We keep getting asked by precast yards and machinery movers for a crane that comes to the load. Let's build a radio-controlled gantry on rubber tyres, 35 t, that straddles the load, picks it up at two points side by side (17.5 t each) and carries it across the yard while the operator walks beside it. Expect about 20 a year, built to order. It's a mid-priced machine: buyers compare quotes, but they won't forgive downtime. We have a general steelwork and machine shop with cutting, forming, welding, machining and painting, and the usual foundries, heat treaters and drive and electrical suppliers nearby.

Loads are up to 4.5 m wide, and the gap has to stay that wide wherever the wheels point. Pick points are 2 to 3.8 m apart, with slings hung in pairs. The hooks should go from 0.5 m off the ground up to 5.5 m. Lift at 3 m/min, cross-travel at 8 m/min and drive at 20 m/min with full load, on concrete with slopes up to 2%. It must also drive off at right angles without turning round. With the wheels in any position it has to stay within 10.5 m across and 6.5 m along the way of travel, and it can't be taller than 10.5 m.

It lives outdoors in rain and dust. Customers want no exhaust and no trailing cable: 30 full lifts and 1 km of driving per shift on what it carries. Empty mass is 26 t at most, and it goes to site on ordinary lorries in pieces no more than 9 m long and 2.5 m wide. Every crane gets a 125% proof load before handover. Losing the radio must stop it, and so must anyone standing at any corner.

---

**What the loads ask**

Each hook carries 17.5 t, or 172 kN. The worst wheel load comes when both trolleys stand at one end. Their hooks then average 1.45 m off centre, so 70% of the load is on one side. I budget 20.4 t for the crane, but adding up the plate and bought units gives nearer 23.3 t, so I size with that, 4.1 t of it in the trolleys: 39.1 × 0.70 / 2 + 19.2 / 4 = 18.5 t on a wheel, and 20 t with a hoist factor of 1.1.

**Two hooks on a low portal**

One 35 t winch with a spreader beam would also give two pick points. The spreader costs headroom, though, and must be reset for every spacing. I use two 17.5 t trolleys on common rails. Their sensors stop them 50 mm before the buffers, which leaves the hooks 1.72 to 4.39 m apart.

Two girders let the ropes hang between them, with the winches on top. Each girder is a welded box 780 wide and 800 deep, with 10 mm covers and 6 and 8 mm webs. With the trolleys together at mid-span, each puts 96 kN on a girder, 2.69 m from the leg line: 258 kN m / 7.8 × 10⁶ mm³ = 33 MPa, where S355 yields at 355. A rolled HEB 600 weighs about the same per metre. It is open, however, and the rail lies 370 mm off the girder's middle, so every wheel load twists it. The box resists that and also houses the cables.

The legs splay from 2.3 m apart at the head to 3.73 m at the foot. With about 150 kN down a leg, the spreading thrust is 150 × 715 / 4350 = 25 kN, which the ties and sills hold.

**Wheels that turn under 20 t**

Right-angle travel needs 90° of steering. A cylinder and track rod don't reach that simply, so each fork hangs on a geared slewing ring. The tyre is centred under the ring, so turning only scrubs the contact patch. If the patch is 300 × 150 mm, with friction of 0.8, that takes 196 kN × 0.8 × 0.089 m = 14 kN m. The drive gives 5700 N m × 94/24 × 0.9 = 20 kN m at 3°/s. Its inverter limits the torque if a wheel jams.

A pneumatic tyre of 1.2 m diameter won't carry 18 t, and twin tyres would widen the fork and add scrub. I choose solid polyurethane wheels, 1200 × 340, rated 25 t at 1.5 km/h. We drive at 1.3 km/h.

The axle lies in half-round seats in the 25 mm cheeks, so a wheel drops out downwards once its chain and keepers are off. Bending at the inner bearing is 98 kN × 116 mm = 11.3 kN m, which gives 67 MPa in the 120 mm section of 42CrMo4, whose yield is about 550.

**Driving all four corners**

A reducer on the axle would stick out beside the wheel and take clear width. I stand a 4 kW gearmotor on the fork's nose and drive down inside the cheek with a 32B chain, 15 to 36 teeth. That gives 2550 × 2.4 × 0.95 = 5.8 kN m a wheel. With an assumed 3% rolling resistance and the 2% slope, the loaded crane needs 572 kN × 5% × 0.6 m / 4 = 4.3 kN m. The nose is the price: it swings 1.07 m round the steering axis and sets the machine's width.

**Winch and rope**

Four falls bring the rope pull to 43 kN. Two would double the drum torque beyond the reducer I want. At the drum's 302 mm pitch diameter the load needs 43 × 0.151 = 6.5 kN m. A 13 kW motor through 48.57:1 gives 7.85 kN m and lifts at 3.5 m/min. The 400 N m brake sits on the reducer's input, where the load asks for 133 N m. The 16 mm compacted rope breaks at 272 kN, 6.3 times the pull.

The drum runs in spherical roller bearings, one in a pedestal and one inside the reducer's toothed output end. A gear coupling carries the torque and forgives misalignment of the welded deck.

Each horn of a hook leaves a mouth 63 mm wide, and a slack sling can slip out of it. A collar clamped on the hook's shank therefore carries a spring latch for each horn, whose flap reaches 12 mm past the tip on the inside. A closed flap can't pass the tip from above, so the collar goes down the shank first and each flap then slides sideways onto its hinge pin.

For traverse, one gearmotor turns a line shaft with a pinion at each rail, so both sides keep step. It gives 420 × 3 × 0.9 / 0.125 m = 9 kN. At an assumed 2% resistance and on the 2% slope, a loaded trolley needs 192 kN × 4% = 7.7 kN.

**Making twenty a year**

Twenty cranes don't pay for dies, so the frame is S355 plate, laser-cut and welded. That asks for flat pieces and for lips or set-back edges where fillet welds go. The few thick plates at the slewing rings and leg heads are plasma-cut; ring seats are ground after welding, because welding warps them. Ties, cross beams and cable ducts are sawn hollow section.

Pins, axles, drums and sheaves are turned, with related seats cut in one chucking. The wheel hub is the one casting: ductile iron in sand, with 12° draft between its flanges. Gears are hobbed and induction-hardened. Motors, reducers, slewing rings, bearings, tyred wheels, hooks and their latches, rope, batteries and inverters are bought.

**Energy, cables and stopping**

No exhaust and no trailing cable leaves a battery. Three lithium iron phosphate modules in the left sill hold 43 kWh at 538 V. Thirty 5 m lifts take about 18 kWh at 80% efficiency, driving 6 and the controls 1 to 2. The inverters sit in the right sill behind gasketed hatches.

Cables climb ducts in the legs and lie on trays in the girders. An energy chain feeds each trolley. One loose turn of cable in each slewing ring's bore takes up the steering.

Each corner has a stop button 1.7 m up. The buttons and the radio's stop outputs share a two-channel circuit that drops the main contactors, the inverters' torque and the supply of all twelve spring brakes.

**Erection and service**

The leg and girder joints are bolted and dowelled, and drilled in pairs at a trial erection. On site the wheel units go under the sills, then come the legs, ties, top frame and trolleys. Cables are drawn in through manholes over the legs before these are closed. Batteries slide out through the hatches on rails. Sliding the travel reducer in its slots sets the chain.

**Check against the brief**

The model below still lacks the rocking sill and the larger sheaves that the weak spots call for, and no crane can be released until it has both.

- 35 t on two hooks: missed. The pieces worked out above hold it on flat concrete, if the supplier confirms the wheels' rating, but uneven ground can put 29 t on a wheel rated 25 t. The 125% proof load puts about 21.5 t on the worst wheel on flat concrete, under that rating, and is still to be lifted. Forks, posts, slewing rings and hook blocks have yet to be worked out for strength.
- Load width of 4.5 m: met, 4.96 m with both noses turned inward.
- Pick points: met, 1.72 to 4.39 m, with a horn for each sling of a pair.
- Hook height: met, underside 0.34 to 6.34 m.
- Speeds: met by gearing, 3.5 m/min lift, 10 m/min traverse and 22 m/min travel.
- 2% slope: to be tested, since rolling resistance is assumed.
- Right-angle travel: met, ±90°.
- Envelope: met, 9.22 m across and 5.83 m along at the worst steering angles, 9.47 m high.
- Empty mass under 26 t: open. The estimate of 23.3 t is over my own budget and leaves out the rocking sill's pin and beam. To be weighed.
- Lorry pieces: met; the girder is longest at 8.0 m, and a trolley with its tow arm widest at 2.2 m.
- A shift on one charge: about 26 of 43 kWh, to be tested.
- Rain and dust: to be tested.
- Stopping from the radio and every corner: provided, to be tested.
- Price: not costed.
- Downtime: not shown. The lives of rope, chain and tyres, and the hours to change each, must be worked out.

Weak spots:

- Nothing equalises the wheels. If uneven ground leaves the crane on two diagonal wheels, each carries about 29 t, above the 25 t rating. It needs flat concrete. One sill must also rock on a pin midway between its wheels, under a new beam that ties its legs' feet, so that all four wheels stay loaded. The pin bends that sill with 18.5 t × 1.99 m, or 361 kN m, right at its middle hatch, so the strength of sill and beam has to be worked out, with the added mass (2.7 t is free) and the crane's safety against tipping on three points.
- The wheel supplier must still confirm that rating.
- The sheaves are only 16.6 rope diameters across, which keeps the hook block small but shortens rope life. For thirty full lifts a shift they must grow, to a size worked out from the rope's duty, and the block with them.
- The rope reaches the drum at 3.8° with the hook at the bottom. The usual limit is 4° for ordinary rope but about 2° for rotation-resistant rope, so the order must specify the ordinary kind.

design.py (build123d, millimetres) builds the pieces and their assembly, and ends with product, the parts list, where each made piece names the folder of its shop programs. Its other words: bodies: what moves as one, the first standing still; joins: how the copies of a body hold; joints: a tree, each at 0 in the pose drawn; couples: gears, screws, belts and cables; rolls: how it runs on the floor; cables: drawn only; order: each copy with the way it comes from, and how far; show: about six seconds of the product at work; along: threaded on before the wire is fixed; carries: the load of its use; yearly: how many are made in a year; spec: the ratings, loads, sizes and flows of such a product; drives: what moves each axis; tools: tool points with their payload; tolerances: datums, sizes and fits that matter, by piece. Part 1 of 6:

FILE: design.py
"""Radio-controlled rubber-tyred gantry crane, 35 t: two box girders on four splayed legs, four steered and driven wheels, two winch trolleys.
X runs along the girders, Y is the way of travel. Plates are modelled flat, about their middle plane; round pieces about Z."""

import math
from functools import cache

from build123d import *


# ---------------------------------------------------------------- main sizes
SPAN, WHEELBASE, HEIGHT = 7100, 3980, 8500
HOOK_X = (-1605, 1785)  # where the two trolleys stand
LIFT = 6000
STEER = 90  # to each side
RATED_KG = 35000
ROOT = 0.1  # root gap at slanted seams
LEAD_IN = 1  # chamfer on turned edges
EDGE_BREAK, HAND_HOLE = 0.3, 60  # on plate edges that stay open to the hand, also in openings from this size
CORNER_BREAK = 2  # radius on the free corners of thick plates
SEAT_STOCK = 0.5  # ground off the slewing rings' seats once they are welded on
SHAFT_PRESS, SEAT_PRESS = 0.03, 0.05  # interference under a turning inner ring (n6) and round an outer ring (near P6)
SPLINE, SPLINE_PLAY = (8, 62, 72, 12), 0.06  # ISO 14 on the travel and steering shafts: count, inside, outside, width; centred on the inside
DOWEL_D, DOWEL_L = 16, 40  # two in each flanged joint of the frame; its flanges are clamped together, welded on, drilled and reamed at the trial erection
NIPPLE_TAP, GREASE_WAY = 8, 5  # depth of the M6 for a grease nipple, and the hole behind it

# ---------------------------------------------------------------- girders and end beams
GIRDER_L, GIRDER_W, GIRDER_H, GIRDER_Y = 8000, 780, 800, 1170  # straight, without the 7 of camber
GIRDER_Z = HEIGHT - GIRDER_H / 2
SOFFIT = HEIGHT - GIRDER_H
COVER_T, COVER_LIP, OUTER_WEB_T, WEB_T, DIAPHRAGM_T = 10, 15, 6, 8, 5
WEB_H = GIRDER_H - 2 * COVER_T
GIRDER_ROOM = GIRDER_W - OUTER_WEB_T - WEB_T
DIAPHRAGM_X = (350, 1050, 1750, 2450, 3090)  # to each side of the middle
MANHOLE, CABLE_WAY = 500, 200
CLAW_LIP = 35  # the top covers' inner lip, which the trolleys' claws reach under
TRAY_L, TRAY_W, TRAY_H, TRAY_T, TRAY_Z = 3120, 200, 30, 2, GIRDER_Z - MANHOLE / 2  # two lengths of cable tray lie in the diaphragms' openings
END_RECESS = 10
RAIL_W, RAIL_H, RAIL_L, GAUGE = 50, 30, 6000, 1600
STOP_X, STOP_W, STOP_H, STOP_T, STOP_Y, STOP_RIB_L = 3080, 120, 260, 20, 850, 200
END_BEAM_W = 800
END_BEAM_X = (GIRDER_L - END_BEAM_W) / 2
SPLICE_T, SPLICE_RIM, SPLICE_TOP = 20, 80, 110
END_BEAM_L = 2 * (GIRDER_Y - GIRDER_W / 2 - 2 * SPLICE_T)
SPLICE_BOLTS = [(s * (END_BEAM_W + SPLICE_RIM) / 2, z) for s in (-1, 1) for z in (-330, -110, 110, 330)] + [(x, (GIRDER_H + SPLICE_TOP) / 2) for x in (-300, -100, 100, 300)]
SPLICE_DOWELS = [(s * (END_BEAM_W + SPLICE_RIM) / 2, (GIRDER_H + SPLICE_TOP) / 2) for s in (-1, 1)]
SIGN_W, SIGN_H, SIGN_T, SIGN_R = 660, 420, 2, 40
SIGN_SCREWS = [(u * (SIGN_W / 2 - SIGN_R), v * (SIGN_H / 2 - SIGN_R)) for u in (-1, 1) for v in (-1, 1)]
GLAND_X, GLAND_Y, GLAND_D, GLAND_PITCH = 430, 1250, 36, 2  # outlets of the trolley feeds
CONTROL_GLAND_Y = 1320  # outlets of their control cables
CARRIER_D, CARRIER_X, CARRIER_RUN, TOW_W = 50, 830, 1500, 80  # their energy chains: depth, fixed end, straight length; tow arm

# ---------------------------------------------------------------- legs and ties
LEG_T, FLANGE_T, SEAT_T = 8, 20, 30
FOOT_JOINT = 3280
LEG_Z0, LEG_Z1 = FOOT_JOINT + FLANGE_T, SOFFIT - SEAT_T - FLANGE_T
FOOT_W, FOOT_D, FOOT_Y = 450, 340, 1865
HEAD_W, HEAD_D, HEAD_Y = 860, 720, 1150
LEG_LAND = 10  # the side plates stand out for the fillet welds
FOOT_FLANGE = (610, 510)
HEAD_FLANGE = (1040, 920)
FOOT_BOLTS = [(s * 267, y) for s in (-1, 1) for y in (-150, 0, 150)] + [(x, s * 217) for s in (-1, 1) for x in (-120, 0, 120)]
HEAD_BOLTS = [(s * 480, y) for s in (-1, 1) for y in (-280, 0, 280)] + [(x, s * 420) for s in (-1, 1) for x in (-300, 0, 300)]
FOOT_DOWELS, HEAD_DOWELS = [(s * FOOT_BOLTS[3][0], FOOT_BOLTS[-1][1]) for s in (-1, 1)], [(s * HEAD_BOLTS[3][0], s * HEAD_BOLTS[-1][1]) for s in (-1, 1)]
DUCT_W, DUCT_D, DUCT_WALL, DUCT_L, DRAIN_D, DRAIN_X = 150, 100, 2, 4300, 80, 170  # a cable duct runs through each leg
GUSSET_W, GUSSET_H, GUSSET_NOSE, GUSSET_Y = 70, 130, 15, 75
TIE_Z, TIE_W, TIE_H, TIE_WALL, TIE_JOINT = 5550, 200, 250, 6, 985
TIE_FLANGE, TIE_FLANGE_T = (340, 330), 15
TIE_PACKER_T = 5  # chosen from 0 to 10 at the trial erection
TIE_BOLTS = [(u * 138, v * 100) for u in (-1, 1) for v in (-1, 1)]
LEG_DIAPHRAGM_Z = (4400, TIE_Z, 6650)

# ---------------------------------------------------------------- sills and posts
SILL_L, SILL_W, SILL_H, SILL_TOP, SILL_LIP = 4880, 440, 450, 3060, 10
SILL_Z, SILL_BOTTOM = SILL_TOP - SILL_H / 2, SILL_TOP - SILL_H
SILL_WEB_H, SILL_ROOM = SILL_H - 2 * COVER_T, SILL_W - 2 * WEB_T
STUB_H = FOOT_JOINT - FLANGE_T - SILL_TOP
POST_T, POST_W, POST_D, POST_NECK, POST_STEP = 10, 460, 540, 430, 1990
POST_CAP = (570, 900)
POST_TOP, POST_BOTTOM, BASE_T = SILL_BOTTOM - FLANGE_T, 1620, 40 - SEAT_STOCK
POST_ROOM, POST_LAND, POST_CORE_Y = POST_W - 2 * POST_T, 8, 121
POST_GUSSET_W, POST_GUSSET_H, POST_GUSSET_X = 165, 220, 115
POST_CABLE_WAY, SHELF_WAY, SHELF_WAY_PITCH, SHELF_WAY_AT = 140, 25, 1.5, (110, 190)
BASE_PLATE, BASE_TONGUE_R = (490, 460), 150
RIB_Y = (POST_D - POST_T) / 2 - POST_LAND  # the sill's ribs and diaphragms stand over the post's faces
BAY_PITCH, HATCH_W, HATCH_H = 1150, 960, 330  # three equipment bays in each sill
BAY_Y = (-BAY_PITCH, 0, BAY_PITCH)
HATCH_RIM, HATCH_T, HATCH_SCREW_RIM = 35, 3, 24
GASKET_W, GASKET_T, GASKET_SQUEEZED = 12, 3, 2  # closed-cell EPDM foam, squeezed a third down to a steel spacer
HATCH_SCREWS = [(u, v * (HATCH_H / 2 + HATCH_SCREW_RIM)) for u in (-420, -140, 140, 420) for v in (-1, 1)] + [(u * (HATCH_W / 2 + HATCH_SCREW_RIM), 0) for u in (-1, 1)]
MANHOLE_W = 400  # a manhole in the girder's top over each leg
MANHOLE_SCREWS = [(u, v * (MANHOLE_W / 2 + HATCH_SCREW_RIM)) for u in (-230, 0, 230) for v in (-1, 1)] + [(u * (MANHOLE / 2 + HATCH_SCREW_RIM), 0) for u in (-1, 1)]
SILL_HATCH, GIRDER_HATCH, HATCH_R = (HATCH_W, HATCH_H, HATCH_SCREWS), (MANHOLE, MANHOLE_W, MANHOLE_SCREWS), 20
STUD_L, COVER_STUD, LID_STUD = 16, (240, 130), (-100, 60)  # earth studs on the sheet covers
SILL_EARTH, POST_EARTH, SERRATED_WASHER = (HATCH_W / 2 + HATCH_SCREW_RIM, 130), (-100, -60), (6.4, 11, 0.7)  # earth screws in the frame
FITTING_HOLE, FITTING_PITCH = 110, 150
FAN_U, GRILLE_U = (-360, -120), (120, 360)  # each bay of inverters has two fans and two outlets
MOUNT_W, MOUNT_T = 50, 20
PANEL_W, PANEL_H, PANEL_T = 940, 310, 6
PANEL_SCREWS = [(u * 448, v * 110) for u in (-1, 1) for v in (-1, 1)]
COLUMN, COLUMNS, UNIT_SCREW_V = 105, 8, 135  # grid of the units on a panel
BATTERY_DEPTH, POLE_U, POLE_H, BMS_V, UNIT_DEPTH, TERMINAL_V, TERMINAL_H = 280, 350, 15, 100, 190, -85, 14
FITTING_BACK = {"Charging inlet": 60, "Isolator switch": 60, "Filter fan": 45, "Radio receiver": 20}
BATTERY_RAIL_U, BATTERY_RAIL_L, BATTERY_RAIL_H = 200, 400, (SILL_WEB_H - PANEL_H) / 2  # each battery slides in on two
FIELD_ROW, FIELD_H = 70, 60  # three rows of terminals take the cables from the corners and the trolleys
BEACON_AT, LEAD_WAY = (130, -1440), 30  # a beacon hangs under each sill, behind the front post
RESISTOR_W, RESISTOR_L, RESISTOR_H, RESISTOR_FOOT = 360, 800, 220, 40  # a braking resistor on each end beam
RESISTOR_SCREWS = [(u * 150, v * (RESISTOR_L + RESISTOR_FOOT) / 2) for u in (-1, 1) for v in (-1, 1)]
SWITCH_W, SWITCH_H, SWITCH_DEPTH, SWITCH_T, SWITCH_V = 300, 340, 200, 1.5, 70  # the isolator's box on the left rear post
SWITCH_WAY_U, SWITCH_LUGS = -18, [(u * 170, v * 130) for u in (-1, 1) for v in (-1, 1)]

# ---------------------------------------------------------------- forks and wheels
TYRE_R, TYRE_W, RIM_R, RIM_FLANGE_R, RIM_W, DISC_T = 600, 340, 305, 345, 280, 20
TYRE_SHOULDER, TYRE_GROOVE, TYRE_RIB = 20, (4, 8), 60  # the tread is flat between its shoulders; its four grooves' width and depth, and their pitch
FORK_W, CHEEK_T, FORK_TOP, CROWN_T = 580, 25, 1400, 25
FORK_ROOM = FORK_W - 2 * CHEEK_T
CROWN_L, NECK_Z, SHOULDER_Z, TAIL_Y, NOSE_Y = 650, 1185, 920, 730, -800
CHEEK_HOLE, CHEEK_HOLES = 190, [(0, 1060), (-410, 820), (410, 820)]
CROWN_RIB_Y, CROWN_HOLE, RIB_WAY = 250, 400, 60
RIB_WINDOW = (280, 80)  # in the rear rib: a torque wrench reaches the inner ring's bolts over the tyre
FORK_END_T, CROSS_Y, CROSS_NOTCH_Z = 15, -628, 840
BED_L, BED_H, BED_T, BED_R, BED_OUT, BED_IN = 400, 250, 10, 25, 160, 200
BED_Z = SHOULDER_Z + FLANGE_T
BED_BOLTS = [(u * 100, v * 100) for u in (-1, 1) for v in (-1, 1)]
TAKE_UP = 40  # the gearmotor slides so far in the bed's slots to set the chain
NOSE_LAND, WRENCH_HOLE = 15, 60
JOURNAL, AXLE_D, AXLE_FLAT, AXLE_PLAY, CENTRE_HOLE = 100, 120, 35, 0.6, 6
KEEPER_T, KEEPER_R, KEEPER_W, KEEPER_BOLTS = 15, 90, 260, [(-95, 55), (95, 55)]
AXLE_END = FORK_W / 2 + KEEPER_T
AXLE_SHOULDER = FORK_ROOM / 2 - 1
HUB_BEARING = (120, 180, 38, 29)  # taper roller bearing 32024 X: bore, outside, width, cup width
SEAL_D, SEAL_W = 150, 15  # lip seal DIN 3760, 150 x 180 x 15
HUB_D, HUB_FLANGE_D, HUB_BORE, HUB_FLANGE_T, HUB_IN = 220, 286, 160, 30, -200
HUB_DRAFT, HUB_FILLET = 12, 8
HUB_CIRCLE, WHEEL_BOLTS, SPROCKET_BOLTS = 254, 10, 10
SPROCKET_T, SPROCKET_X = 25, 200
HUB_OUT, HUB_SEAT = SPROCKET_X + SPROCKET_T, 57
CONE_IN, CONE_OUT = HUB_IN + HUB_SEAT - HUB_BEARING[2], HUB_OUT - HUB_SEAT + HUB_BEARING[2]
SLEEVE_L, AXLE_THREAD = 35, (-245, -210)
KM24, KM13 = (120, 155, 20), (65, 85, 14)  # lock nuts DIN 981: thread, outside, width

# ---------------------------------------------------------------- travel drive: chain 32B-1 of ISO 606
CHAIN_P, CHAIN_LINKS, ROLLER_D, CHAIN_IN, CHAIN_OUT, LINK_H = 50.8, 72, 29.2, 31, 66, 42
DRIVE_TEETH, WHEEL_TEETH = 15, 36
DRIVE_R, WHEEL_R = (CHAIN_P / 2 / math.sin(math.pi / n) for n in (DRIVE_TEETH, WHEEL_TEETH))
SEAT_R, TOOTH_H, FLANK = 0.505 * ROLLER_D, 13, 25  # roller seat, tip over the pitch circle, flank angle
CHAIN_C = 1200
for _ in range(8):  # the centre distance at which the links close
    CHAIN_A = math.asin((WHEEL_R - DRIVE_R) / CHAIN_C)
    CHAIN_C = (CHAIN_LINKS - (DRIVE_TEETH + WHEEL_TEETH) / 2 - (WHEEL_TEETH - DRIVE_TEETH) * CHAIN_A / math.pi) * CHAIN_P / 2 / math.cos(CHAIN_A)
DRIVE_Z = 1420
DRIVE_Y = -math.sqrt(CHAIN_C**2 - (DRIVE_Z - TYRE_R) ** 2)
CHAIN_TILT = math.degrees(math.atan2(TYRE_R - DRIVE_Z, -DRIVE_Y))
CHAIN_X = SPROCKET_X + SPROCKET_T / 2
GEARBOX_W, GEARBOX_L, GEARBOX_TOP = 280, 400, 1660
TRAVEL_MOTOR = (240, 1700, 2010, 2310)  # diameter; flange, cowl and top above the floor
DRIVE_HUB_D, DRIVE_HUB_L = 110, 80
WASHER_D, WASHER_T = 90, 8
GUARD_R, GUARD_T, GUARD_W, GUARD_LEGS = 170, 3, 88, (560, 460)
GUARD_FOOT_T, GUARD_FOOT, GUARD_SCREWS = 8, [(30, -35), (520, -35), (560, 45), (30, 45)], [(130, -20), (400, -20)]  # along the cheek's slope, and off it
SLOPE = math.degrees(math.atan2(NECK_Z - SHOULDER_Z, TAIL_Y - CROWN_L / 2))

# ---------------------------------------------------------------- steering
PAD_T, RING_H, RING_STEP = 40 - SEAT_STOCK, 120, 10
RING_Z = FORK_TOP + PAD_T
RING_D, BALL_CIRCLE, RING_BORE = 536, 420, 300
OUTER_CIRCLE, INNER_CIRCLE, RING_BOLTS = 488, 350, 16
STEER_M, RING_TEETH, PINION_TEETH, STEER_LASH, PINION_W = 6, 94, 24, 0.3, 100
PINION_Y = STEER_M * (RING_TEETH + PINION_TEETH) / 2
PINION_Z = RING_Z + RING_STEP
STEER_SPIGOT, STEER_SPIGOT_L, RING_PILOT, PILOT_PLAY = 130, 20, 12, 0.1  # the post's base centres the reducer in a bore and the ring on three dowels, which sets the mesh
PINION_GUARD_Z, PINION_GUARD_H, PINION_GUARD_LEG, PINION_GUARD_SCREWS, PINION_GUARD_TAP = 1515, 200, 98, (25, 75), 16  # its legs end 6 from the ring's teeth
STEER_FOOT_T, STEER_CIRCLE, STEER_BOLT_ANGLES = 35, 230, (-25, 25, 68, 112, 155, 205)  # all clear of the ring's teeth
STEER_CASE_Y, STEER_CASE_H, STEER_NECK, STEER_MOTOR_Y, STEER_MOTOR = 470, 195, 55, 410, (190, 220, 100)  # motor: diameter, length, cowl
PIGTAIL_R = 105  # of the travel motor's cable
BOX_D, BOX_L, BOX_T, BOX_Z = 370, 165, 3, 1820  # the corner's electrical box
BOX_MOUTH, BOX_RING_T, LID_SCREWS, LID_CIRCLE = 300, 6, 4, 348
BOX_WAY, BOX_WAY_V, BUTTON_V, BUTTON_HOLE = 100, -105, -115, 22.3  # the stop button's hole is to IEC 60947-5-1
BOARD_W, BOARD_H, BOARD_T, STANDOFF_L = 140, 100, 1.6, 30
STRIP_V, STRIP_H = 105, 45
STRIP_SCREWS = [(u * FITTING_PITCH / 2, STRIP_V) for u in (-1, 1)]
BOARD_SCREWS = [(u * 60, v * 40) for u in (-1, 1) for v in (-1, 1)]
BOARD_PLUGS = {"supply": (-35, 40), "travel brake": (35, 40), "steering brake": (35, -40)}

# ---------------------------------------------------------------- trolleys, measured from the hook's line
DECK_Z, DECK_T, DECK_L, DECK_MID = 8900, 12, 1520, 35
SIDE_T, SIDE_BOTTOM, SIDE_OUT, SIDE_IN = 15, 8560, 60, 125  # side plates: from the rail's middle to their inner faces
SIDE_H, SIDE_GAP = DECK_Z - DECK_T - SIDE_BOTTOM, SIDE_OUT + SIDE_IN
DECK_W = GAUGE + 2 * (SIDE_OUT + SIDE_T + 10)
BEAM_W, BEAM_H, BEAM_WALL, BEAM_X = 150, 250, 8, 325
BEAM_L = GAUGE - 2 * (SIDE_IN + SIDE_T)
TREAD_D, TREAD_W, RUNNER_D, RUNNER_FLANGE, RUNNER_X = 250, 60, 280, 15, 520
RUNNER_Z = HEIGHT + RAIL_H + TREAD_D / 2
RUNNER_W = TREAD_W + 2 * RUNNER_FLANGE
TRAVERSE_M, GEAR_TEETH, TRAVERSE_TEETH, TRAVERSE_LASH = 5, 57, 19, 0.25
GEAR_FROM, GEAR_W, GEAR_NECK = 75, 40, 250
TRAVERSE_C, TRAVERSE_ANGLE = TRAVERSE_M * (GEAR_TEETH + TRAVERSE_TEETH) / 2, 35
TRAVERSE_AT = (RUNNER_X + TRAVERSE_C * math.cos(math.radians(TRAVERSE_ANGLE)), RUNNER_Z + TRAVERSE_C * math.sin(math.radians(TRAVERSE_ANGLE)))
TRAVERSE_SHAFT, TRAVERSE_KEY, TRAVERSE_SPIGOT, TRAVERSE_CIRCLE, TRAVERSE_PINION_W = 35, (10, 3, 40), 80, 130, 48  # key DIN 6885: width, height over the shaft, length
TRAVERSE_Z = GEAR_FROM + (GEAR_W - TRAVERSE_PINION_W) / 2  # from the rail's middle to the pinion
LINE_SHAFT_L, LINE_SHAFT_PLAY, LINE_SHAFT_TAP, KEY_SEAT = GAUGE - 2 * TRAVERSE_Z, 0.02, 28, 5  # one shaft carries both pinions and keeps the two sides in step
KEY_Z = (LINE_SHAFT_L - TRAVERSE_PINION_W) / 2
TRAVERSE_FLANGE_D, TRAVERSE_FLANGE_T, TRAVERSE_NECK, TRAVERSE_CASE_W, TRAVERSE_CASE_TOP = 160, 12, (90, 72), 180, 182
TRAVERSE_MOTOR, TRAVERSE_MOTOR_X = (175, 230, 150), 140  # diameter, length, cowl; off the line shaft
HOLLOW_SHAFT_D, HOLLOW_SHAFT_TOP = 50, TRAVERSE_CASE_TOP + 20
DRIVE_KEY, DRIVE_KEY_Z = (*TRAVERSE_KEY[:2], 100), (TRAVERSE_NECK[1] + TRAVERSE_CASE_TOP - BEAM_L) / 2  # in the hollow shaft, under the middle of the gear case
SET_SCREW_D, SET_SCREW_L, SET_SCREW_EDGE = 8, 8, 6  # they keep the line shaft from creeping endwise
UCF_FLANGE, UCF_FLANGE_T, UCF_BOSS, UCF_BOSS_H, UCF_HOLE = 117, 16, 90, 34, 14  # flanged bearing unit UCF207 at the shaft's other end
INSERT_D, INSERT_W, INSERT_Z, INSERT_RIM, INSERT_L, INSERT_SET_BACK = 72, 20, 19, 46, 42.9, 1.5  # its insert UC207
PINION_SPACER_L = LINE_SHAFT_L / 2 - TRAVERSE_PINION_W - BEAM_L / 2 + INSERT_SET_BACK  # faced to suit the welded frame
BUFFER_D, BUFFER_L, BUFFER_Z, BULKHEAD_X = 100, 80, 8690, (300, 745)
BUFFER_Y = 820
BULKHEAD_Y, BULKHEAD_Z = (GAUGE + SIDE_OUT - SIDE_IN) / 2, SIDE_BOTTOM + SIDE_H / 2
SENSOR_D, SENSOR_PITCH, SENSOR_Z, SENSOR_OUT, SENSOR_BACK = 30, 1.5, 8595, 35, 20  # under a buffer; it sees the stop plate or the other trolley
CLAW_Y, CLAW_W, CLAW_TOP, CLAW_TOE, CLAW_GAP, CLAW_BOLT_Z = 710, 50, 8690, (35, 40), 5, (8600, 8660)
LIMIT_AT, LIMIT_PITCH, LIMIT_H, LIMIT_WEIGHT, LIMIT_WEIGHT_Y, LIMIT_WEIGHT_Z = (-170, 260), 100, 90, (150, 90, 40), 68, 7270  # the block lifts the weight 100 above its highest place
JUNCTION_AT, JUNCTION_PITCH, JUNCTION_WAY, JUNCTION_H, FEED_D = (0, 560), 280, 70, 120, 26
ROLLER_BEARING = (70, 110, 54)  # NNF 5014: bore, outside, width
SNAP_RING, SNAP_GAP = (107.1, 116, 2.5), 43.2  # WRE 110, two in the grooves of its outer ring
PIN_HEAD, PIN_HEAD_T, PIN_THREAD_L, PIN_PLAY, SPACER_D = 90, 10, 20, 0.6, 85
PIN_D = ROLLER_BEARING[0] - 0.02  # g6
RUNNER_FLOAT, SOCKET_FLOAT = 0.8, 2  # end play between welded plates

# ---------------------------------------------------------------- cables' diameters
BATTERY_CABLE, HOIST_CABLE, MOTOR_CABLE, MULTICORE, CONTROL_CABLE, SIGNAL_CABLE, LEAD = 14, 22, 16, 16, 12, 8, 6

# ---------------------------------------------------------------- winches and hook blocks
ROPE_D, FALLS = 16, 4
SHEAVE_D, SHEAVE_PITCH_D, SHEAVE_W, GROOVE_R, GROOVE_ANGLE = 298, 266, 43, 8.5, 45
FALL_X = SHEAVE_PITCH_D / 2
DRUM_D, DRUM_BORE, DRUM_L, DRUM_Y, WINCH_Z = 298, 250, 590, -680, 9200
DRUM_PITCH, DRUM_GROOVE, DRUM_LAND, DRUM_RELIEF, DRUM_TURNS = 18, 6, 50, 20, 28  # a round groove so deep, to DIN 15061
DRUM_PITCH_D = DRUM_D - 2 * DRUM_GROOVE + ROPE_D
DRUM_X = FALL_X + DRUM_PITCH_D / 2
DRUM_FLANGE_D, DRUM_BOSS = 370, 130
DRUM_BEARING, DRUM_FLOAT, HOUSING_PLAY = (70, 125, 38), 1, 0.04  # BS2-2214-2RS at each end; their outer rings slide (G6) in the housing and in the reducer's toothed end, whose shoulders leave the drum this end play
DRIVE_FLANGE_T, DRUM_HUB_D, DRUM_HUB_T, DRUM_HUB_SPIGOT, DRUM_HUB_NECK = 25, 298, 25, 20, 5
COUPLING_M, COUPLING_TEETH, COUPLING_PLAY = 4, 56, 0.3  # the ZQ500's toothed output end, whose crowned teeth lie round the drum's bearing
COUPLING_D, COUPLING_L, COUPLING_PILOT, COUPLING_MOUTH, COUPLING_CIRCLE, COUPLING_BOLTS = 320, 55, 5, 240, 270, 12
DRUM_SHAFT, TOOTHED_END_L = 100, 60
DRUM_HUB_Z = DRUM_L + DRIVE_FLANGE_T  # along the drum
TOOTHED_END_Z = DRUM_HUB_Z + DRUM_HUB_T + DRUM_HUB_NECK
ROPE_START = DRUM_LAND + DRUM_RELIEF / 2  # along the drum
RELIEF_D = DRUM_D - 2 * DRUM_GROOVE - 0.6
CLAMP_AT, CLAMP_ANGLES, CLAMP_L, CLAMP_W, CLAMP_H, CLAMP_TAIL, CLAMP_HEEL = 41, (20, 60, 100, 140), 64, 50, 30, 35, 10
CLAMP_RISE = (RELIEF_D - DRUM_D) / 2 + ROPE_D  # the rope's first turn lies in the relief and stands so far over the land
CLAMP_GROOVE = 3
REDUCER_C, REDUCER_W, REDUCER_FOOT, REDUCER_FOOT_AT, REDUCER_FOOT_T = 500, 340, 1030, -215, 25  # ZQ500
PACKING_T = 2  # under its foot, chosen to level the drum
REDUCER_Y = DRUM_Y + TOOTHED_END_Z + TOOTHED_END_L + 10
REDUCER_BOLTS = [(x, REDUCER_Y + y) for x in (-420, 490) for y in (30, REDUCER_W - 30)]
HOIST_MOTOR, BRAKE_ROOM = (400, 620, 230), 200  # diameter, length, cowl; between motor and reducer
BRAKE_D, BRAKE_W, BRAKE_AT = 250, 95, 55  # the brake wheel, on the reducer's input shaft
STOOL_H, STOOL_W, STOOL_T, STOOL_L, STOOL_X, STOOL_FOOT_T = 100, 80, 8, 600, 230, 20  # two channels carry motor and brake
MOTOR_FEET, SHAFT_H = (50, 355), WINCH_Z - DECK_Z - STOOL_H
STOOL_HOLES, STOOL_FROM = (BRAKE_AT, *[BRAKE_ROOM + foot for foot in MOTOR_FEET]), 15  # from the reducer's face
PEDESTAL_T, PEDESTAL_W, PEDESTAL_R, PEDESTAL_GAP = 25, 300, 110, 25
PEDESTAL_Y = DRUM_Y - FLANGE_T - PEDESTAL_GAP  # its inner face
HOUSING_D, HOUSING_FLANGE, HOUSING_T, HOUSING_CIRCLE, HOUSING_CAP = 145, 205, 15, 175, 35
ROPE_SLOT, ROPE_SLOT_Y = (70, 590), -365  # it runs on past the drum's last turn and leaves the rope free when the block swings
HANGER_T, SHIM_L, TOP_SHEAVE_Y = 20, 8, 10
SHIM_RING, HANGER_FLOAT = (70, 90, 1), 0.4  # DIN 988; chosen from 0 to 2 on each side, to fill the welded gap
HANGER_GAP = ROLLER_BEARING[2] + 2 * (SHIM_L + SHIM_RING[2]) + HANGER_FLOAT
HANGER_Y = [TOP_SHEAVE_Y + (k - 0.5) * (HANGER_GAP + HANGER_T) for k in range(3)]
LOAD_PIN_D, LOAD_PIN_Z, LOAD_PIN_TAB, SOCKET_L = 40, 8710, 55, 260
BLOCK_Z, BLOCK_R, BLOCK_W, BLOCK_T, CROSSHEAD_DROP = 7030, 165, 170, 20, 280
BLOCK_GAP = 2 * ROLLER_BEARING[2] + 3 * SHIM_L
SHROUD_R, SHROUD_T, SHROUD_ARC, SHROUD_W = 153, 4, 60, BLOCK_GAP - 1
TOP_SHEAVE_Z = DECK_Z - DECK_T - SHROUD_R  # the deck keeps a slack rope in its groove, as the shrouds do in the block
CROSSHEAD_W, CROSSHEAD_H, TRUNNION, TRUNNION_TAP = 130, 70, 60, 32
CROSSHEAD_L, HOOK_TILT = BLOCK_GAP + 2 * BLOCK_T + 2, 45
THRUST_BEARING, THRUST_WASHER, THRUST_RECESS = (50, 95, 27), 8, 6  # roller thrust bearing 89310
HOOK_BOTTOM, HOOK_SHANK, HOOK_THREAD, HOOK_PITCH = 6335, 60, 50, 6  # ramshorn hook DIN 15402 no. 6: forged to 60, machined to 50 with Rd 50 x 6 of DIN 15403
HOOK_NUT_D, HOOK_NUT_H, HOOK_PIN_D, HOOK_PIN_L, HOOK_PIN_Z = 106, 60, 10, 100, 45
HOOK_SKIRT = THRUST_BEARING[2] - THRUST_RECESS - 1  # the nut's skirt roofs the bearing
THRUST_Z = BLOCK_Z - CROSSHEAD_DROP + CROSSHEAD_H / 2 - THRUST_RECESS
HOOK_NUT_Z = THRUST_Z + THRUST_BEARING[2]

HEXAGON = {6: (10, 4, 5.2), 8: (13, 5.3, 6.8), 12: (18, 7.5, 10.8), 16: (24, 10, 14.8), 20: (30, 12.5, 18), 24: (36, 15, 21.5)}  # ISO 4017 and 4032: flats, head, nut
WASHER_20 = (21, 37, 3)  # ISO 7089
CLEAR = {6: 6.6, 8: 9, 12: 13.5, 16: 17.5, 20: 22, 24: 26}  # ISO 273

# Turned pieces as steps (diameter, from, to) along their axis
AXLE_STEPS = [(JOURNAL, -AXLE_END, -AXLE_SHOULDER), (AXLE_D - 6, -AXLE_SHOULDER, AXLE_THREAD[0]), (AXLE_D, AXLE_THREAD[0], CONE_OUT), (SEAL_D, CONE_OUT, AXLE_SHOULDER), (JOURNAL, AXLE_SHOULDER, AXLE_END)]
HUB_STEPS = [(HUB_D - 0.1, HUB_IN, DISC_T / 2), (HUB_FLANGE_D, DISC_T / 2, DISC_T / 2 + HUB_FLANGE_T), (HUB_D, DISC_T / 2 + HUB_FLANGE_T, SPROCKET_X - HUB_FLANGE_T), (HUB_FLANGE_D, SPROCKET_X - HUB_FLANGE_T, SPROCKET_X), (HUB_D - 0.4, SPROCKET_X, HUB_OUT)]
HUB_BORES = [(HUB_BEARING[1] - SEAT_PRESS, HUB_IN, HUB_IN + HUB_SEAT), (HUB_BORE, HUB_IN + HUB_SEAT, HUB_OUT - HUB_SEAT), (HUB_BEARING[1] - SEAT_PRESS, HUB_OUT - HUB_SEAT, HUB_OUT)]
DRIVE_STEPS, DRIVE_BORES = [(2 * (DRIVE_R + TOOTH_H), 0, SPROCKET_T), (DRIVE_HUB_D, SPROCKET_T, DRIVE_HUB_L)], [(SPLINE[1], 0, DRIVE_HUB_L)]
SLEEVE_STEPS, SLEEVE_BORES = [(SEAL_D, 0, SLEEVE_L)], [(AXLE_D + 0.1, 0, SLEEVE_L)]
RUNNER_STEPS = [(RUNNER_D, -RUNNER_W / 2, -TREAD_W / 2), (TREAD_D, -TREAD_W / 2, TREAD_W / 2), (RUNNER_D, TREAD_W / 2, RUNNER_W / 2)]
GEAR_STEPS = [(GEAR_NECK, RUNNER_W / 2, GEAR_FROM), (TRAVERSE_M * (GEAR_TEETH + 2), GEAR_FROM, GEAR_FROM + GEAR_W)]
PINION_SPACER_STEPS, PINION_SPACER_BORES = [(INSERT_RIM, 0, PINION_SPACER_L)], [(TRAVERSE_SHAFT + 0.2, 0, PINION_SPACER_L)]
CIRCLIP_D, CIRCLIP_T, RUNNER_BORE = 114, 4, 100  # groove to DIN 472
STUB_STEPS = [(DRUM_BEARING[0] + SHAFT_PRESS, -PEDESTAL_GAP - DRUM_BEARING[2], -PEDESTAL_GAP), (SPACER_D, -PEDESTAL_GAP, -12), (DRUM_BOSS - 0.4, -12, FLANGE_T + 12)]
DRUM_HUB_STEPS = [(DRUM_BOSS - 0.4, -DRUM_HUB_SPIGOT, 0), (DRUM_HUB_D - PILOT_PLAY, 0, DRUM_HUB_T), (SPACER_D, DRUM_HUB_T, DRUM_HUB_T + DRUM_HUB_NECK), (DRUM_BEARING[0] + SHAFT_PRESS, DRUM_HUB_T + DRUM_HUB_NECK, DRUM_HUB_T + DRUM_HUB_NECK + DRUM_BEARING[2])]
HOOK_NUT_STEPS, HOOK_NUT_BORES = [(HOOK_NUT_D, -HOOK_SKIRT, HOOK_NUT_H)], [(THRUST_BEARING[1] + 2, -HOOK_SKIRT, 0), (HOOK_THREAD, 0, HOOK_NUT_H)]
HOUSING_STEPS = [(HOUSING_D - PIN_PLAY, 0, PEDESTAL_T), (HOUSING_FLANGE, PEDESTAL_T, PEDESTAL_T + HOUSING_T), (HOUSING_D, PEDESTAL_T + HOUSING_T, PEDESTAL_T + HOUSING_CAP)]
HOUSING_BORES = [(DRUM_BEARING[1] + HOUSING_PLAY, 0, DRUM_BEARING[2] + DRUM_FLOAT), (DRUM_BEARING[1] - 11, DRUM_BEARING[2] + DRUM_FLOAT, DRUM_BEARING[2] + DRUM_FLOAT + 4)]
SHEAVE_STEPS, SHEAVE_BORES = [(SHEAVE_D, -SHEAVE_W / 2, SHEAVE_W / 2)], [(ROLLER_BEARING[1] - SEAT_PRESS, -SHEAVE_W / 2, SHEAVE_W / 2)]
BLOCK_GRIP, TOP_GRIP, RUNNER_GRIP = BLOCK_GAP + 2 * BLOCK_T, HANGER_GAP + 2 * HANGER_T, SIDE_GAP + 2 * SIDE_T
SIDES = (-1, 1)
ON_FLOOR = (Align.CENTER, Align.CENTER, Align.MIN)
HANGING = (Align.CENTER, Align.CENTER, Align.MAX)


# ================================================================ shared geometry
def polar(r, degrees):
    return r * math.cos(math.radians(degrees)), r * math.sin(math.radians(degrees))


def circle_of(diameter, count, start=0):
    return [polar(diameter / 2, start + 360 * k / count) for k in range(count)]


def mirrored(half):
    """An outline from its right half, listed from the bottom up."""
    return [*half, *[(-u, v) for u, v in reversed(half)]]


def contour(steps, inside=False):
    """(radius, z) along a row of steps, each outer edge broken by the lead-in."""
    way, points = (-1 if inside else 1), []
    for k, (d, z0, z1) in enumerate(steps):
        r = d / 2
        proud = [not 0 <= j < len(steps) or way * (d - steps[j][0]) > 4 * LEAD_IN for j in (k - 1, k + 1)]
        points += [(r - way * LEAD_IN, z0), (r, z0 + LEAD_IN)] if proud[0] else [(r, z0)]
        points += [(r, z1 - LEAD_IN), (r - way * LEAD_IN, z1)] if proud[1] else [(r, z1)]
    return points


def half_section(steps, bores=()):
    """The sketch that a turned piece is revolved from."""
    z0, z1 = steps[0][1], steps[-1][2]
    inner = contour(bores, True) if bores else [(0, z0)]
    if bores and bores[-1][2] < z1:  # a blind bore
        inner = inner[:-2] + [(bores[-1][0] / 2, bores[-1][2]), (0, bores[-1][2])]
    if inner[-1][1] < z1:
        inner.append((0, z1))
    with BuildSketch(Plane.XZ, mode=Mode.PRIVATE) as section:
        Polygon(*contour(steps), *reversed(inner), align=None)
    return section.sketch


def toothed(tooth, teeth):
    """The face inside one pitch of outline, repeated all round."""
    return Sketch([Face(Wire([edge.rotate(Axis.Z, 360 * k / teeth) for k in range(teeth) for edge in tooth.edges()]))])


def gear_outline(module, teeth, backlash):
    """Involute teeth of 20 degrees with the root fillet that a hob leaves, the first on +X."""
    pitch, pressure, step, corner = module * teeth / 2, math.radians(20), 360 / teeth, 0.2 * module
    base, tip, root, depth = pitch * math.cos(pressure), pitch + module, pitch - 1.25 * module, 1.25 * module - corner
    land = math.pi * module / 4 + backlash / 2 - depth * math.tan(pressure) - corner / math.cos(pressure)
    involute = lambda a: math.tan(a) - a
    half = lambda r: math.degrees((math.pi * module / 2 - backlash) / (2 * pitch) + involute(pressure) - involute(math.acos(base / r)))

    def hobbed(degrees):
        """(radius, angle from the tooth's middle) that the hob's corner cuts where its normal has this slope."""
        cos, sin = polar(1, degrees)
        u, v = depth * cos / sin + corner * cos, pitch - depth - corner * sin
        return math.hypot(u, v), step / 2 - math.degrees(math.atan2(u, v) - (depth * cos / sin - land) / pitch)

    foot = [hobbed(degrees) for degrees in (90, 60, 42, 31, 25)]
    flank = foot + [(r, half(r)) for r in (pitch + module * f for f in (-0.5, 0, 0.5, 1))]
    with BuildLine(mode=Mode.PRIVATE) as tooth:
        for s in SIDES:
            Spline(*[polar(r, s * angle) for r, angle in flank])
        ThreePointArc(polar(tip, -half(tip)), (tip, 0), polar(tip, half(tip)))
        ThreePointArc(polar(*foot[0]), polar(root, step / 2), polar(root, step - foot[0][1]))
    return toothed(tooth.line, teeth)


def sprocket_outline(radius, teeth):
    """Teeth for the roller chain, a roller seat on +X."""
    tip, step = radius + TOOTH_H, 360 / teeth
    root = radius - ROLLER_D / 2
    seat, way = Vector(root + SEAT_R, 0) + Vector(*polar(SEAT_R, 90 + FLANK)), Vector(*polar(1, FLANK))
    corner = seat + way * (math.sqrt(seat.dot(way) ** 2 + tip**2 - seat.length**2) - seat.dot(way))
    with BuildLine(mode=Mode.PRIVATE) as tooth:
        ThreePointArc((seat.X, -seat.Y), (root, 0), seat)
        for s in SIDES:
            Line((seat.X, s * seat.Y), (corner.X, s * corner.Y))
        ThreePointArc(corner, polar(tip, step / 2), Vector(corner.X, -corner.Y).rotate(Axis.Z, step))
    return toothed(tooth.line, teeth)


def keyway_depth(shaft, key):
    return shaft / 2 + key[1] + 0.4  # DIN 6885


def keyway(shaft, key):
    with BuildSketch(mode=Mode.PRIVATE) as slot:
        Rectangle(keyway_depth(shaft, key), key[0], align=(Align.MIN, Align.CENTER))
    return slot.sketch_local


SPLINE_SLOT = (SPLINE[2] / 2 + 0.3, SPLINE[3] + SPLINE_PLAY)  # from the axis, and wide


def spline_slots():
    with BuildSketch(mode=Mode.PRIVATE) as slots:
        with PolarLocations(0, SPLINE[0]):
            Rectangle(*SPLINE_SLOT, align=(Align.MIN, Align.CENTER))
    return slots.sketch_local


def channel_section(w, h, wall):
    """Its back lies on V = 0."""
    with BuildSketch(mode=Mode.PRIVATE) as section:
        Rectangle(w, h, align=(Align.CENTER, Align.MIN))
        with Locations((0, wall)):
            Rectangle(w - 2 * wall, h, align=(Align.CENTER, Align.MIN), mode=Mode.SUBTRACT)
    return section.sketch_local


def hollow_section(w, h, wall):
    """Cold-formed hollow section to EN 10219."""
    with BuildSketch(mode=Mode.PRIVATE) as section:
        RectangleRounded(w, h, 2 * wall)
        RectangleRounded(w - 2 * wall, h - 2 * wall, wall, mode=Mode.SUBTRACT)
    return section.sketch_local


def holes(points, diameter):
    with BuildSketch(mode=Mode.PRIVATE) as pattern:
        with Locations(*points):
            Circle(diameter / 2)
    return pattern.sketch_local


def cut_edges(plate, welded=None):
    """On both faces of a plate: its outline, but for the edges that are welded along an axis, and the openings that a hand passes."""
    faces = plate.faces().filter_by(Plane.XY)
    outline = ShapeList(edge for face in faces for edge in face.outer_wire().edges())
    openings = [edge for face in faces for wire in face.inner_wires() if wire.length > math.pi * (HAND_HOLE - 1) for edge in wire.edges()]
    return [*(outline.filter_by(welded, reverse=True) if welded else outline), *openings]


def make_plate(w, h, t, hole=0, dressed=False):
    """A plain rectangular plate, with a cable way in its middle if it needs one."""
    with BuildPart() as plate:
        Box(w, h, t)
        if hole:
            Hole(hole / 2)
        if dressed:
            chamfer(cut_edges(plate), EDGE_BREAK)
    return plate.part


def make_gusset(w, h, t, lean=0):
    """Stands on V = 0 against a wall at U = 0, which leans out by so much over its height."""
    with BuildPart() as gusset:
        with BuildSketch():
            Polygon((0, 0), (w, 0), (w, GUSSET_NOSE), (lean + GUSSET_NOSE, h), (lean, h), align=None)
        extrude(amount=t / 2, both=True)
        chamfer(cut_edges(gusset), EDGE_BREAK)
    return gusset.part


# ================================================================ girders and end beams
def cover_outline(lip=COVER_LIP):
    """A girder's cover; on the inner side (+V) its lip stops short of the splice pads."""
    x, pad, y = GIRDER_L / 2, END_BEAM_X - END_BEAM_W / 2 - SPLICE_RIM - 5, GIRDER_W / 2
    with BuildSketch(mode=Mode.PRIVATE) as outline:
        Polygon(*mirrored([(x, -y - COVER_LIP), (x, y), (pad, y), (pad, y + lip)]), align=None)
    return outline.sketch_local


def make_girder_bottom_cover():
    with BuildPart() as cover:
        extrude(cover_outline(), amount=COVER_T / 2, both=True)
        with GridLocations(SPAN, 0, 2, 1):
            Hole(CABLE_WAY * 0.75)  # over the legs
        chamfer(cut_edges(cover), EDGE_BREAK)
    return cover.part


def make_front_top_cover():
    with BuildPart() as cover:
        with BuildSketch():
            add(cover_outline(CLAW_LIP))
            with GridLocations(SPAN, 0, 2, 1):
                RectangleRounded(MANHOLE, MANHOLE_W, HATCH_R, mode=Mode.SUBTRACT)
        extrude(amount=COVER_T / 2, both=True)
        with GridLocations(SPAN, 0, 2, 1), Locations(*MANHOLE_SCREWS):
            Hole(8 / 2)  # M8
        chamfer(cut_edges(cover), EDGE_BREAK)
    return cover.part


def make_rear_top_cover():
    with BuildPart() as cover:
        add(make_front_top_cover())
        with Locations(*[(s * GLAND_X, GIRDER_Y - GLAND_Y) for s in SIDES]):
            Hole(GLAND_D / 2)  # M36 x 2 for cable glands to DIN 89280
        with Locations(*[(s * GLAND_X, GIRDER_Y - CONTROL_GLAND_Y) for s in SIDES]):
            Hole(SHELF_WAY / 2)  # M25 x 1.5 for cable glands to EN 62444
    return cover.part


def make_girder_outer_web():
    with BuildPart() as web:
        Box(GIRDER_L, WEB_H, OUTER_WEB_T)
        with Locations(*SIGN_SCREWS):
            Hole(6 / 2)  # M6
        chamfer(cut_edges(web, welded=Axis.X), EDGE_BREAK)
    return web.part


def make_girder_inner_web():
    with BuildPart() as web:
        Box(GIRDER_L, WEB_H, WEB_T)
        with GridLocations(2 * END_BEAM_X, 0, 2, 1):
            Hole(CABLE_WAY / 2)
        with Locations(*[(s * (END_BEAM_X + u), v) for s in SIDES for u, v in SPLICE_BOLTS if u < -END_BEAM_W / 2]):
            Hole(CLEAR[20] / 2)  # room for the splice bolts' tips
        chamfer(cut_edges(web, welded=Axis.X), EDGE_BREAK)
    return web.part


def make_girder_diaphragm():
    with BuildPart() as plate:
        with BuildSketch():
            Rectangle(GIRDER_ROOM, WEB_H)
            RectangleRounded(MANHOLE, MANHOLE, MANHOLE / 5, mode=Mode.SUBTRACT)
        extrude(amount=DIAPHRAGM_T / 2, both=True)
    return plate.part


def make_girder_end_plate():
    return make_plate(GIRDER_ROOM, WEB_H, DIAPHRAGM_T)


def make_cable_tray():
    with BuildPart() as tray:
        extrude(channel_section(TRAY_W, TRAY_H, TRAY_T), amount=TRAY_L / 2, both=True)
    return tray.part


def make_rail():
    with BuildPart() as rail:
        Box(RAIL_L, RAIL_W, RAIL_H)
    return rail.part


def make_stop_plate():
    return make_plate(STOP_W, STOP_H, STOP_T, dressed=True)


def make_stop_rib():
    return make_gusset(STOP_RIB_L, STOP_H - GUSSET_NOSE, STOP_T)


def splice_outline(hole):
    with BuildSketch(mode=Mode.PRIVATE) as outline:
        with Locations((0, SPLICE_TOP / 2)):
            Rectangle(END_BEAM_W + 2 * SPLICE_RIM, GIRDER_H + SPLICE_TOP)
        RectangleRounded(END_BEAM_W - 120, GIRDER_H - 120, 60, mode=Mode.SUBTRACT)
        add(holes(SPLICE_BOLTS, hole), mode=Mode.SUBTRACT)
        add(holes(SPLICE_DOWELS, DOWEL_D), mode=Mode.SUBTRACT)
    return outline.sketch_local


def make_splice_pad():
    with BuildPart() as pad:
        extrude(splice_outline(20), amount=SPLICE_T / 2, both=True)  # tapped M20
        chamfer(cut_edges(pad), EDGE_BREAK)
    return pad.part


def make_splice_flange():
    with BuildPart() as flange:
        extrude(splice_outline(CLEAR[20]), amount=SPLICE_T / 2, both=True)
        chamfer(cut_edges(flange), EDGE_BREAK)
    return flange.part


def make_end_beam_bottom_cover():
    return make_plate(END_BEAM_W, END_BEAM_L, COVER_T, dressed=True)


def make_end_beam_top_cover():
    with BuildPart() as cover:
        Box(END_BEAM_W, END_BEAM_L, COVER_T)
        Hole(LEAD_WAY / 2)  # the braking resistor's cables
        with Locations(*RESISTOR_SCREWS):
            Hole(8 / 2)  # M8
        chamfer(cut_edges(cover), EDGE_BREAK)
    return cover.part


def make_end_beam_web():
    return make_plate(END_BEAM_L, WEB_H, WEB_T)


def make_capacity_plate():
    with BuildPart() as plate:
        with BuildSketch():
            RectangleRounded(SIGN_W, SIGN_H, SIGN_R)
        extrude(amount=SIGN_T / 2, both=True)
        with Locations(*SIGN_SCREWS):
            Hole(CLEAR[6] / 2 + 0.2)
        chamfer(cut_edges(plate), EDGE_BREAK)
    return plate.part


# ================================================================ legs: +Y points away from the crane's middle
def leg_at(z):
    """Half the leg's width in X, and its inner and outer edge in Y, at a height."""
    f = (z - LEG_Z0) / (LEG_Z1 - LEG_Z0)
    w, d, y = (a + (b - a) * f for a, b in ((FOOT_W, HEAD_W), (FOOT_D, HEAD_D), (FOOT_Y, HEAD_Y)))
    return w / 2, y - d / 2, y + d / 2


SIDE_LEAN, INNER_LEAN, OUTER_LEAN = (math.atan((b - a) / (LEG_Z1 - LEG_Z0)) for a, b in zip(leg_at(LEG_Z0), leg_at(LEG_Z1)))
DUCT_LEAN = math.atan((HEAD_Y - FOOT_Y) / (LEG_Z1 - LEG_Z0))


def leaning(lean):
    """A leg plate between the flanges: the heights of its two square ends, and its length."""
    lift = LEG_T / 2 * abs(math.sin(lean))
    return LEG_Z0 + lift, LEG_Z1 - lift, (LEG_Z1 - LEG_Z0 - 2 * lift) / math.cos(lean)


def leg_room(z):
    return leg_at(z)[0] - LEG_T / math.cos(SIDE_LEAN) - ROOT


def make_leg_side_plate():
    z0, z1, length = leaning(SIDE_LEAN)
    (_, in0, out0), (_, in1, out1), (_, in2, out2) = leg_at(z0), leg_at(z0 + GUSSET_H), leg_at(z1)
    with BuildPart() as plate:
        with BuildSketch():  # its foot spreads into two gussets
            Polygon((in0 - GUSSET_W, 0), (out0 + GUSSET_W, 0), (out0 + GUSSET_W, GUSSET_NOSE), (out1, GUSSET_H), (out2, length), (in2, length), (in1, GUSSET_H), (in0 - GUSSET_W, GUSSET_NOSE), align=None)
        extrude(amount=LEG_T / 2, both=True)
        chamfer(cut_edges(plate, welded=Axis.X), EDGE_BREAK)
    return plate.part


def make_leg_face_plate(lean):
    z0, z1, length = leaning(lean)
    with BuildPart() as plate:
        with BuildSketch():
            Polygon(*mirrored([(leg_room(z0), 0), (leg_room(z1), length)]), align=None)
        extrude(amount=LEG_T / 2, both=True)
    return plate.part


def make_leg_inner_plate():
    return make_leg_face_plate(INNER_LEAN)


def make_leg_outer_plate():
    return make_leg_face_plate(OUTER_LEAN)


def diaphragm_span(z):
    inner = leg_at(z - DIAPHRAGM_T / 2)[1] + LEG_LAND + LEG_T / math.cos(INNER_LEAN)
    return inner, leg_at(z + DIAPHRAGM_T / 2)[2] - LEG_LAND - LEG_T / math.cos(OUTER_LEAN)


def make_leg_diaphragm(level):
    z = LEG_DIAPHRAGM_Z[level]
    inner, outer = diaphragm_span(z)
    with BuildPart() as plate:
        with BuildSketch():
            Rectangle(2 * leg_room(z - DIAPHRAGM_T / 2), outer - inner)
            with Locations((0, (sum(leg_at(z)[1:]) - inner - outer) / 2)):
                Rectangle(DUCT_W + 2 * ROOT, DUCT_D / math.cos(DUCT_LEAN) - DIAPHRAGM_T * math.tan(DUCT_LEAN) + 2 * ROOT, mode=Mode.SUBTRACT)
        extrude(amount=DIAPHRAGM_T / 2, both=True)
        with GridLocations(2 * DRAIN_X, 0, 2, 1):
            Hole(DRAIN_D / 2)
    return plate.part


def make_cable_duct():
    with BuildPart() as duct:
        extrude(hollow_section(DUCT_W, DUCT_D, DUCT_WALL), amount=DUCT_L / 2, both=True)
    return duct.part

def make_foot_flange():
    with BuildPart() as flange:
        Box(*FOOT_FLANGE, FLANGE_T)
        fillet(flange.edges().filter_by(Axis.Z), CORNER_BREAK)
        Hole(CABLE_WAY * 0.6)
        with Locations(*FOOT_BOLTS):
            Hole(CLEAR[24] / 2)
        with Locations(*FOOT_DOWELS):
            Hole(DOWEL_D / 2)
        chamfer(cut_edges(flange), EDGE_BREAK)
    return flange.part


def head_outline(hole):
    with BuildSketch(mode=Mode.PRIVATE) as outline:
        RectangleRounded(*HEAD_FLANGE, CORNER_BREAK)
        RectangleRounded(HEAD_W - 120, HEAD_D - 120, 60, mode=Mode.SUBTRACT)
        add(holes(HEAD_BOLTS, hole), mode=Mode.SUBTRACT)
        add(holes(HEAD_DOWELS, DOWEL_D), mode=Mode.SUBTRACT)
    return outline.sketch_local


def make_head_flange():
    with BuildPart() as flange:
        extrude(head_outline(CLEAR[24]), amount=FLANGE_T / 2, both=True)
        chamfer(cut_edges(flange), EDGE_BREAK)
    return flange.part


def make_girder_seat():
    with BuildPart() as seat:
        extrude(head_outline(24), amount=SEAT_T / 2, both=True)  # tapped M24
        chamfer(seat.faces().filter_by(Plane.XY).edges(), EDGE_BREAK)  # its holes stay open too
    return seat.part


def make_leg_gusset():
    return make_gusset(GUSSET_W, GUSSET_H, LEG_T, GUSSET_H * math.tan(SIDE_LEAN))


TIE_L = 2 * (TIE_JOINT - TIE_PACKER_T - TIE_FLANGE_T)
TIE_STUB_L = leg_at(TIE_Z)[1] + LEG_LAND - TIE_JOINT - TIE_FLANGE_T


def make_tie():
    with BuildPart() as tie:
        extrude(hollow_section(TIE_W, TIE_H, TIE_WALL), amount=TIE_L / 2, both=True)
    return tie.part


def make_tie_stub():
    with BuildPart() as stub:
        extrude(hollow_section(TIE_W, TIE_H, TIE_WALL), amount=TIE_STUB_L + TIE_H)
        split(bisect_by=Plane((0, 0, TIE_STUB_L), z_dir=(0, -math.sin(INNER_LEAN), math.cos(INNER_LEAN))), keep=Keep.BOTTOM)  # bevelled to the leg
    return stub.part


def make_tie_flange(t=TIE_FLANGE_T):
    with BuildPart() as flange:
        Box(*TIE_FLANGE, t)
        Hole(10)  # vent
        with Locations(*TIE_BOLTS):
            Hole(CLEAR[20] / 2)
        chamfer(cut_edges(flange), EDGE_BREAK)
    return flange.part


def make_tie_packer():
    return make_tie_flange(TIE_PACKER_T)


# ================================================================ sills, stubs and posts
def make_sill_cover(way_y):
    with BuildPart() as cover:
        Box(SILL_W + 2 * SILL_LIP, SILL_L, COVER_T)
        with GridLocations(0, 2 * way_y, 1, 2):
            Hole(CABLE_WAY * 0.6)
        chamfer(cut_edges(cover), EDGE_BREAK)
    return cover.part


def make_sill_top_cover():
    return make_sill_cover(FOOT_Y)


def make_sill_bottom_cover():
    with BuildPart() as cover:
        add(make_sill_cover(WHEELBASE / 2))
        with Locations(BEACON_AT):
            Hole(LEAD_WAY / 2)
            with GridLocations(0, FITTING_PITCH, 1, 2):
                Hole(6 / 2)  # M6
    return cover.part


def make_sill_web():
    return make_plate(SILL_L, SILL_WEB_H, WEB_T, dressed=True)


def make_sill_hatch_web():
    with BuildPart() as web:
        with BuildSketch():
            Rectangle(SILL_L, SILL_WEB_H)
            with Locations(*[(y, 0) for y in BAY_Y]):
                RectangleRounded(HATCH_W, HATCH_H, HATCH_R, mode=Mode.SUBTRACT)
        extrude(amount=WEB_T / 2, both=True)
        with Locations(*[(y + u, v) for y in BAY_Y for u, v in HATCH_SCREWS]):
            Hole(8 / 2)  # M8
        with Locations(*[(y, 0) for y in BAY_Y]), Locations(SILL_EARTH):
            Hole(6 / 2)  # M6
        chamfer(cut_edges(web, welded=Axis.X), EDGE_BREAK)
    return web.part


def make_sill_diaphragm():
    with BuildPart() as plate:
        with BuildSketch():
            Rectangle(SILL_ROOM, SILL_WEB_H)
            RectangleRounded(SILL_ROOM - 100, SILL_WEB_H - 120, 40, mode=Mode.SUBTRACT)
        extrude(amount=WEB_T / 2, both=True)
    return plate.part


def make_sill_end_plate():
    return make_plate(SILL_ROOM, SILL_WEB_H, WEB_T)


def make_sill_rib():
    w, snipe, top = (POST_CAP[0] - SILL_W) / 2 - 5, SILL_LIP + COVER_T + 2, SILL_H - COVER_T
    with BuildPart() as rib:
        with BuildSketch():
            Polygon((snipe, 0), (w, 0), (w, 2 * GUSSET_NOSE), (SILL_LIP + GUSSET_NOSE, top), (0, top), (0, snipe), align=None)
        extrude(amount=POST_T / 2, both=True)
        chamfer(cut_edges(rib), EDGE_BREAK)
    return rib.part


def make_mounting_bar():
    with BuildPart() as bar:
        Box(MOUNT_W, PANEL_H, MOUNT_T)
        with Locations(*[(0, v) for _, v in PANEL_SCREWS[:2]]):
            Hole(12 / 2)  # M12
    return bar.part


def make_battery_rail():
    """Carries the battery from the hatch to the mounting bars, which stop it; +U has the lead-in."""
    u, ramp = BATTERY_RAIL_L / 2, (30, 10)
    with BuildPart() as rail:
        with BuildSketch():
            Polygon((-u, 0), (u, 0), (u, BATTERY_RAIL_H - ramp[1]), (u - ramp[0], BATTERY_RAIL_H), (-u, BATTERY_RAIL_H), align=None)
        extrude(amount=COVER_T / 2, both=True)
    return rail.part
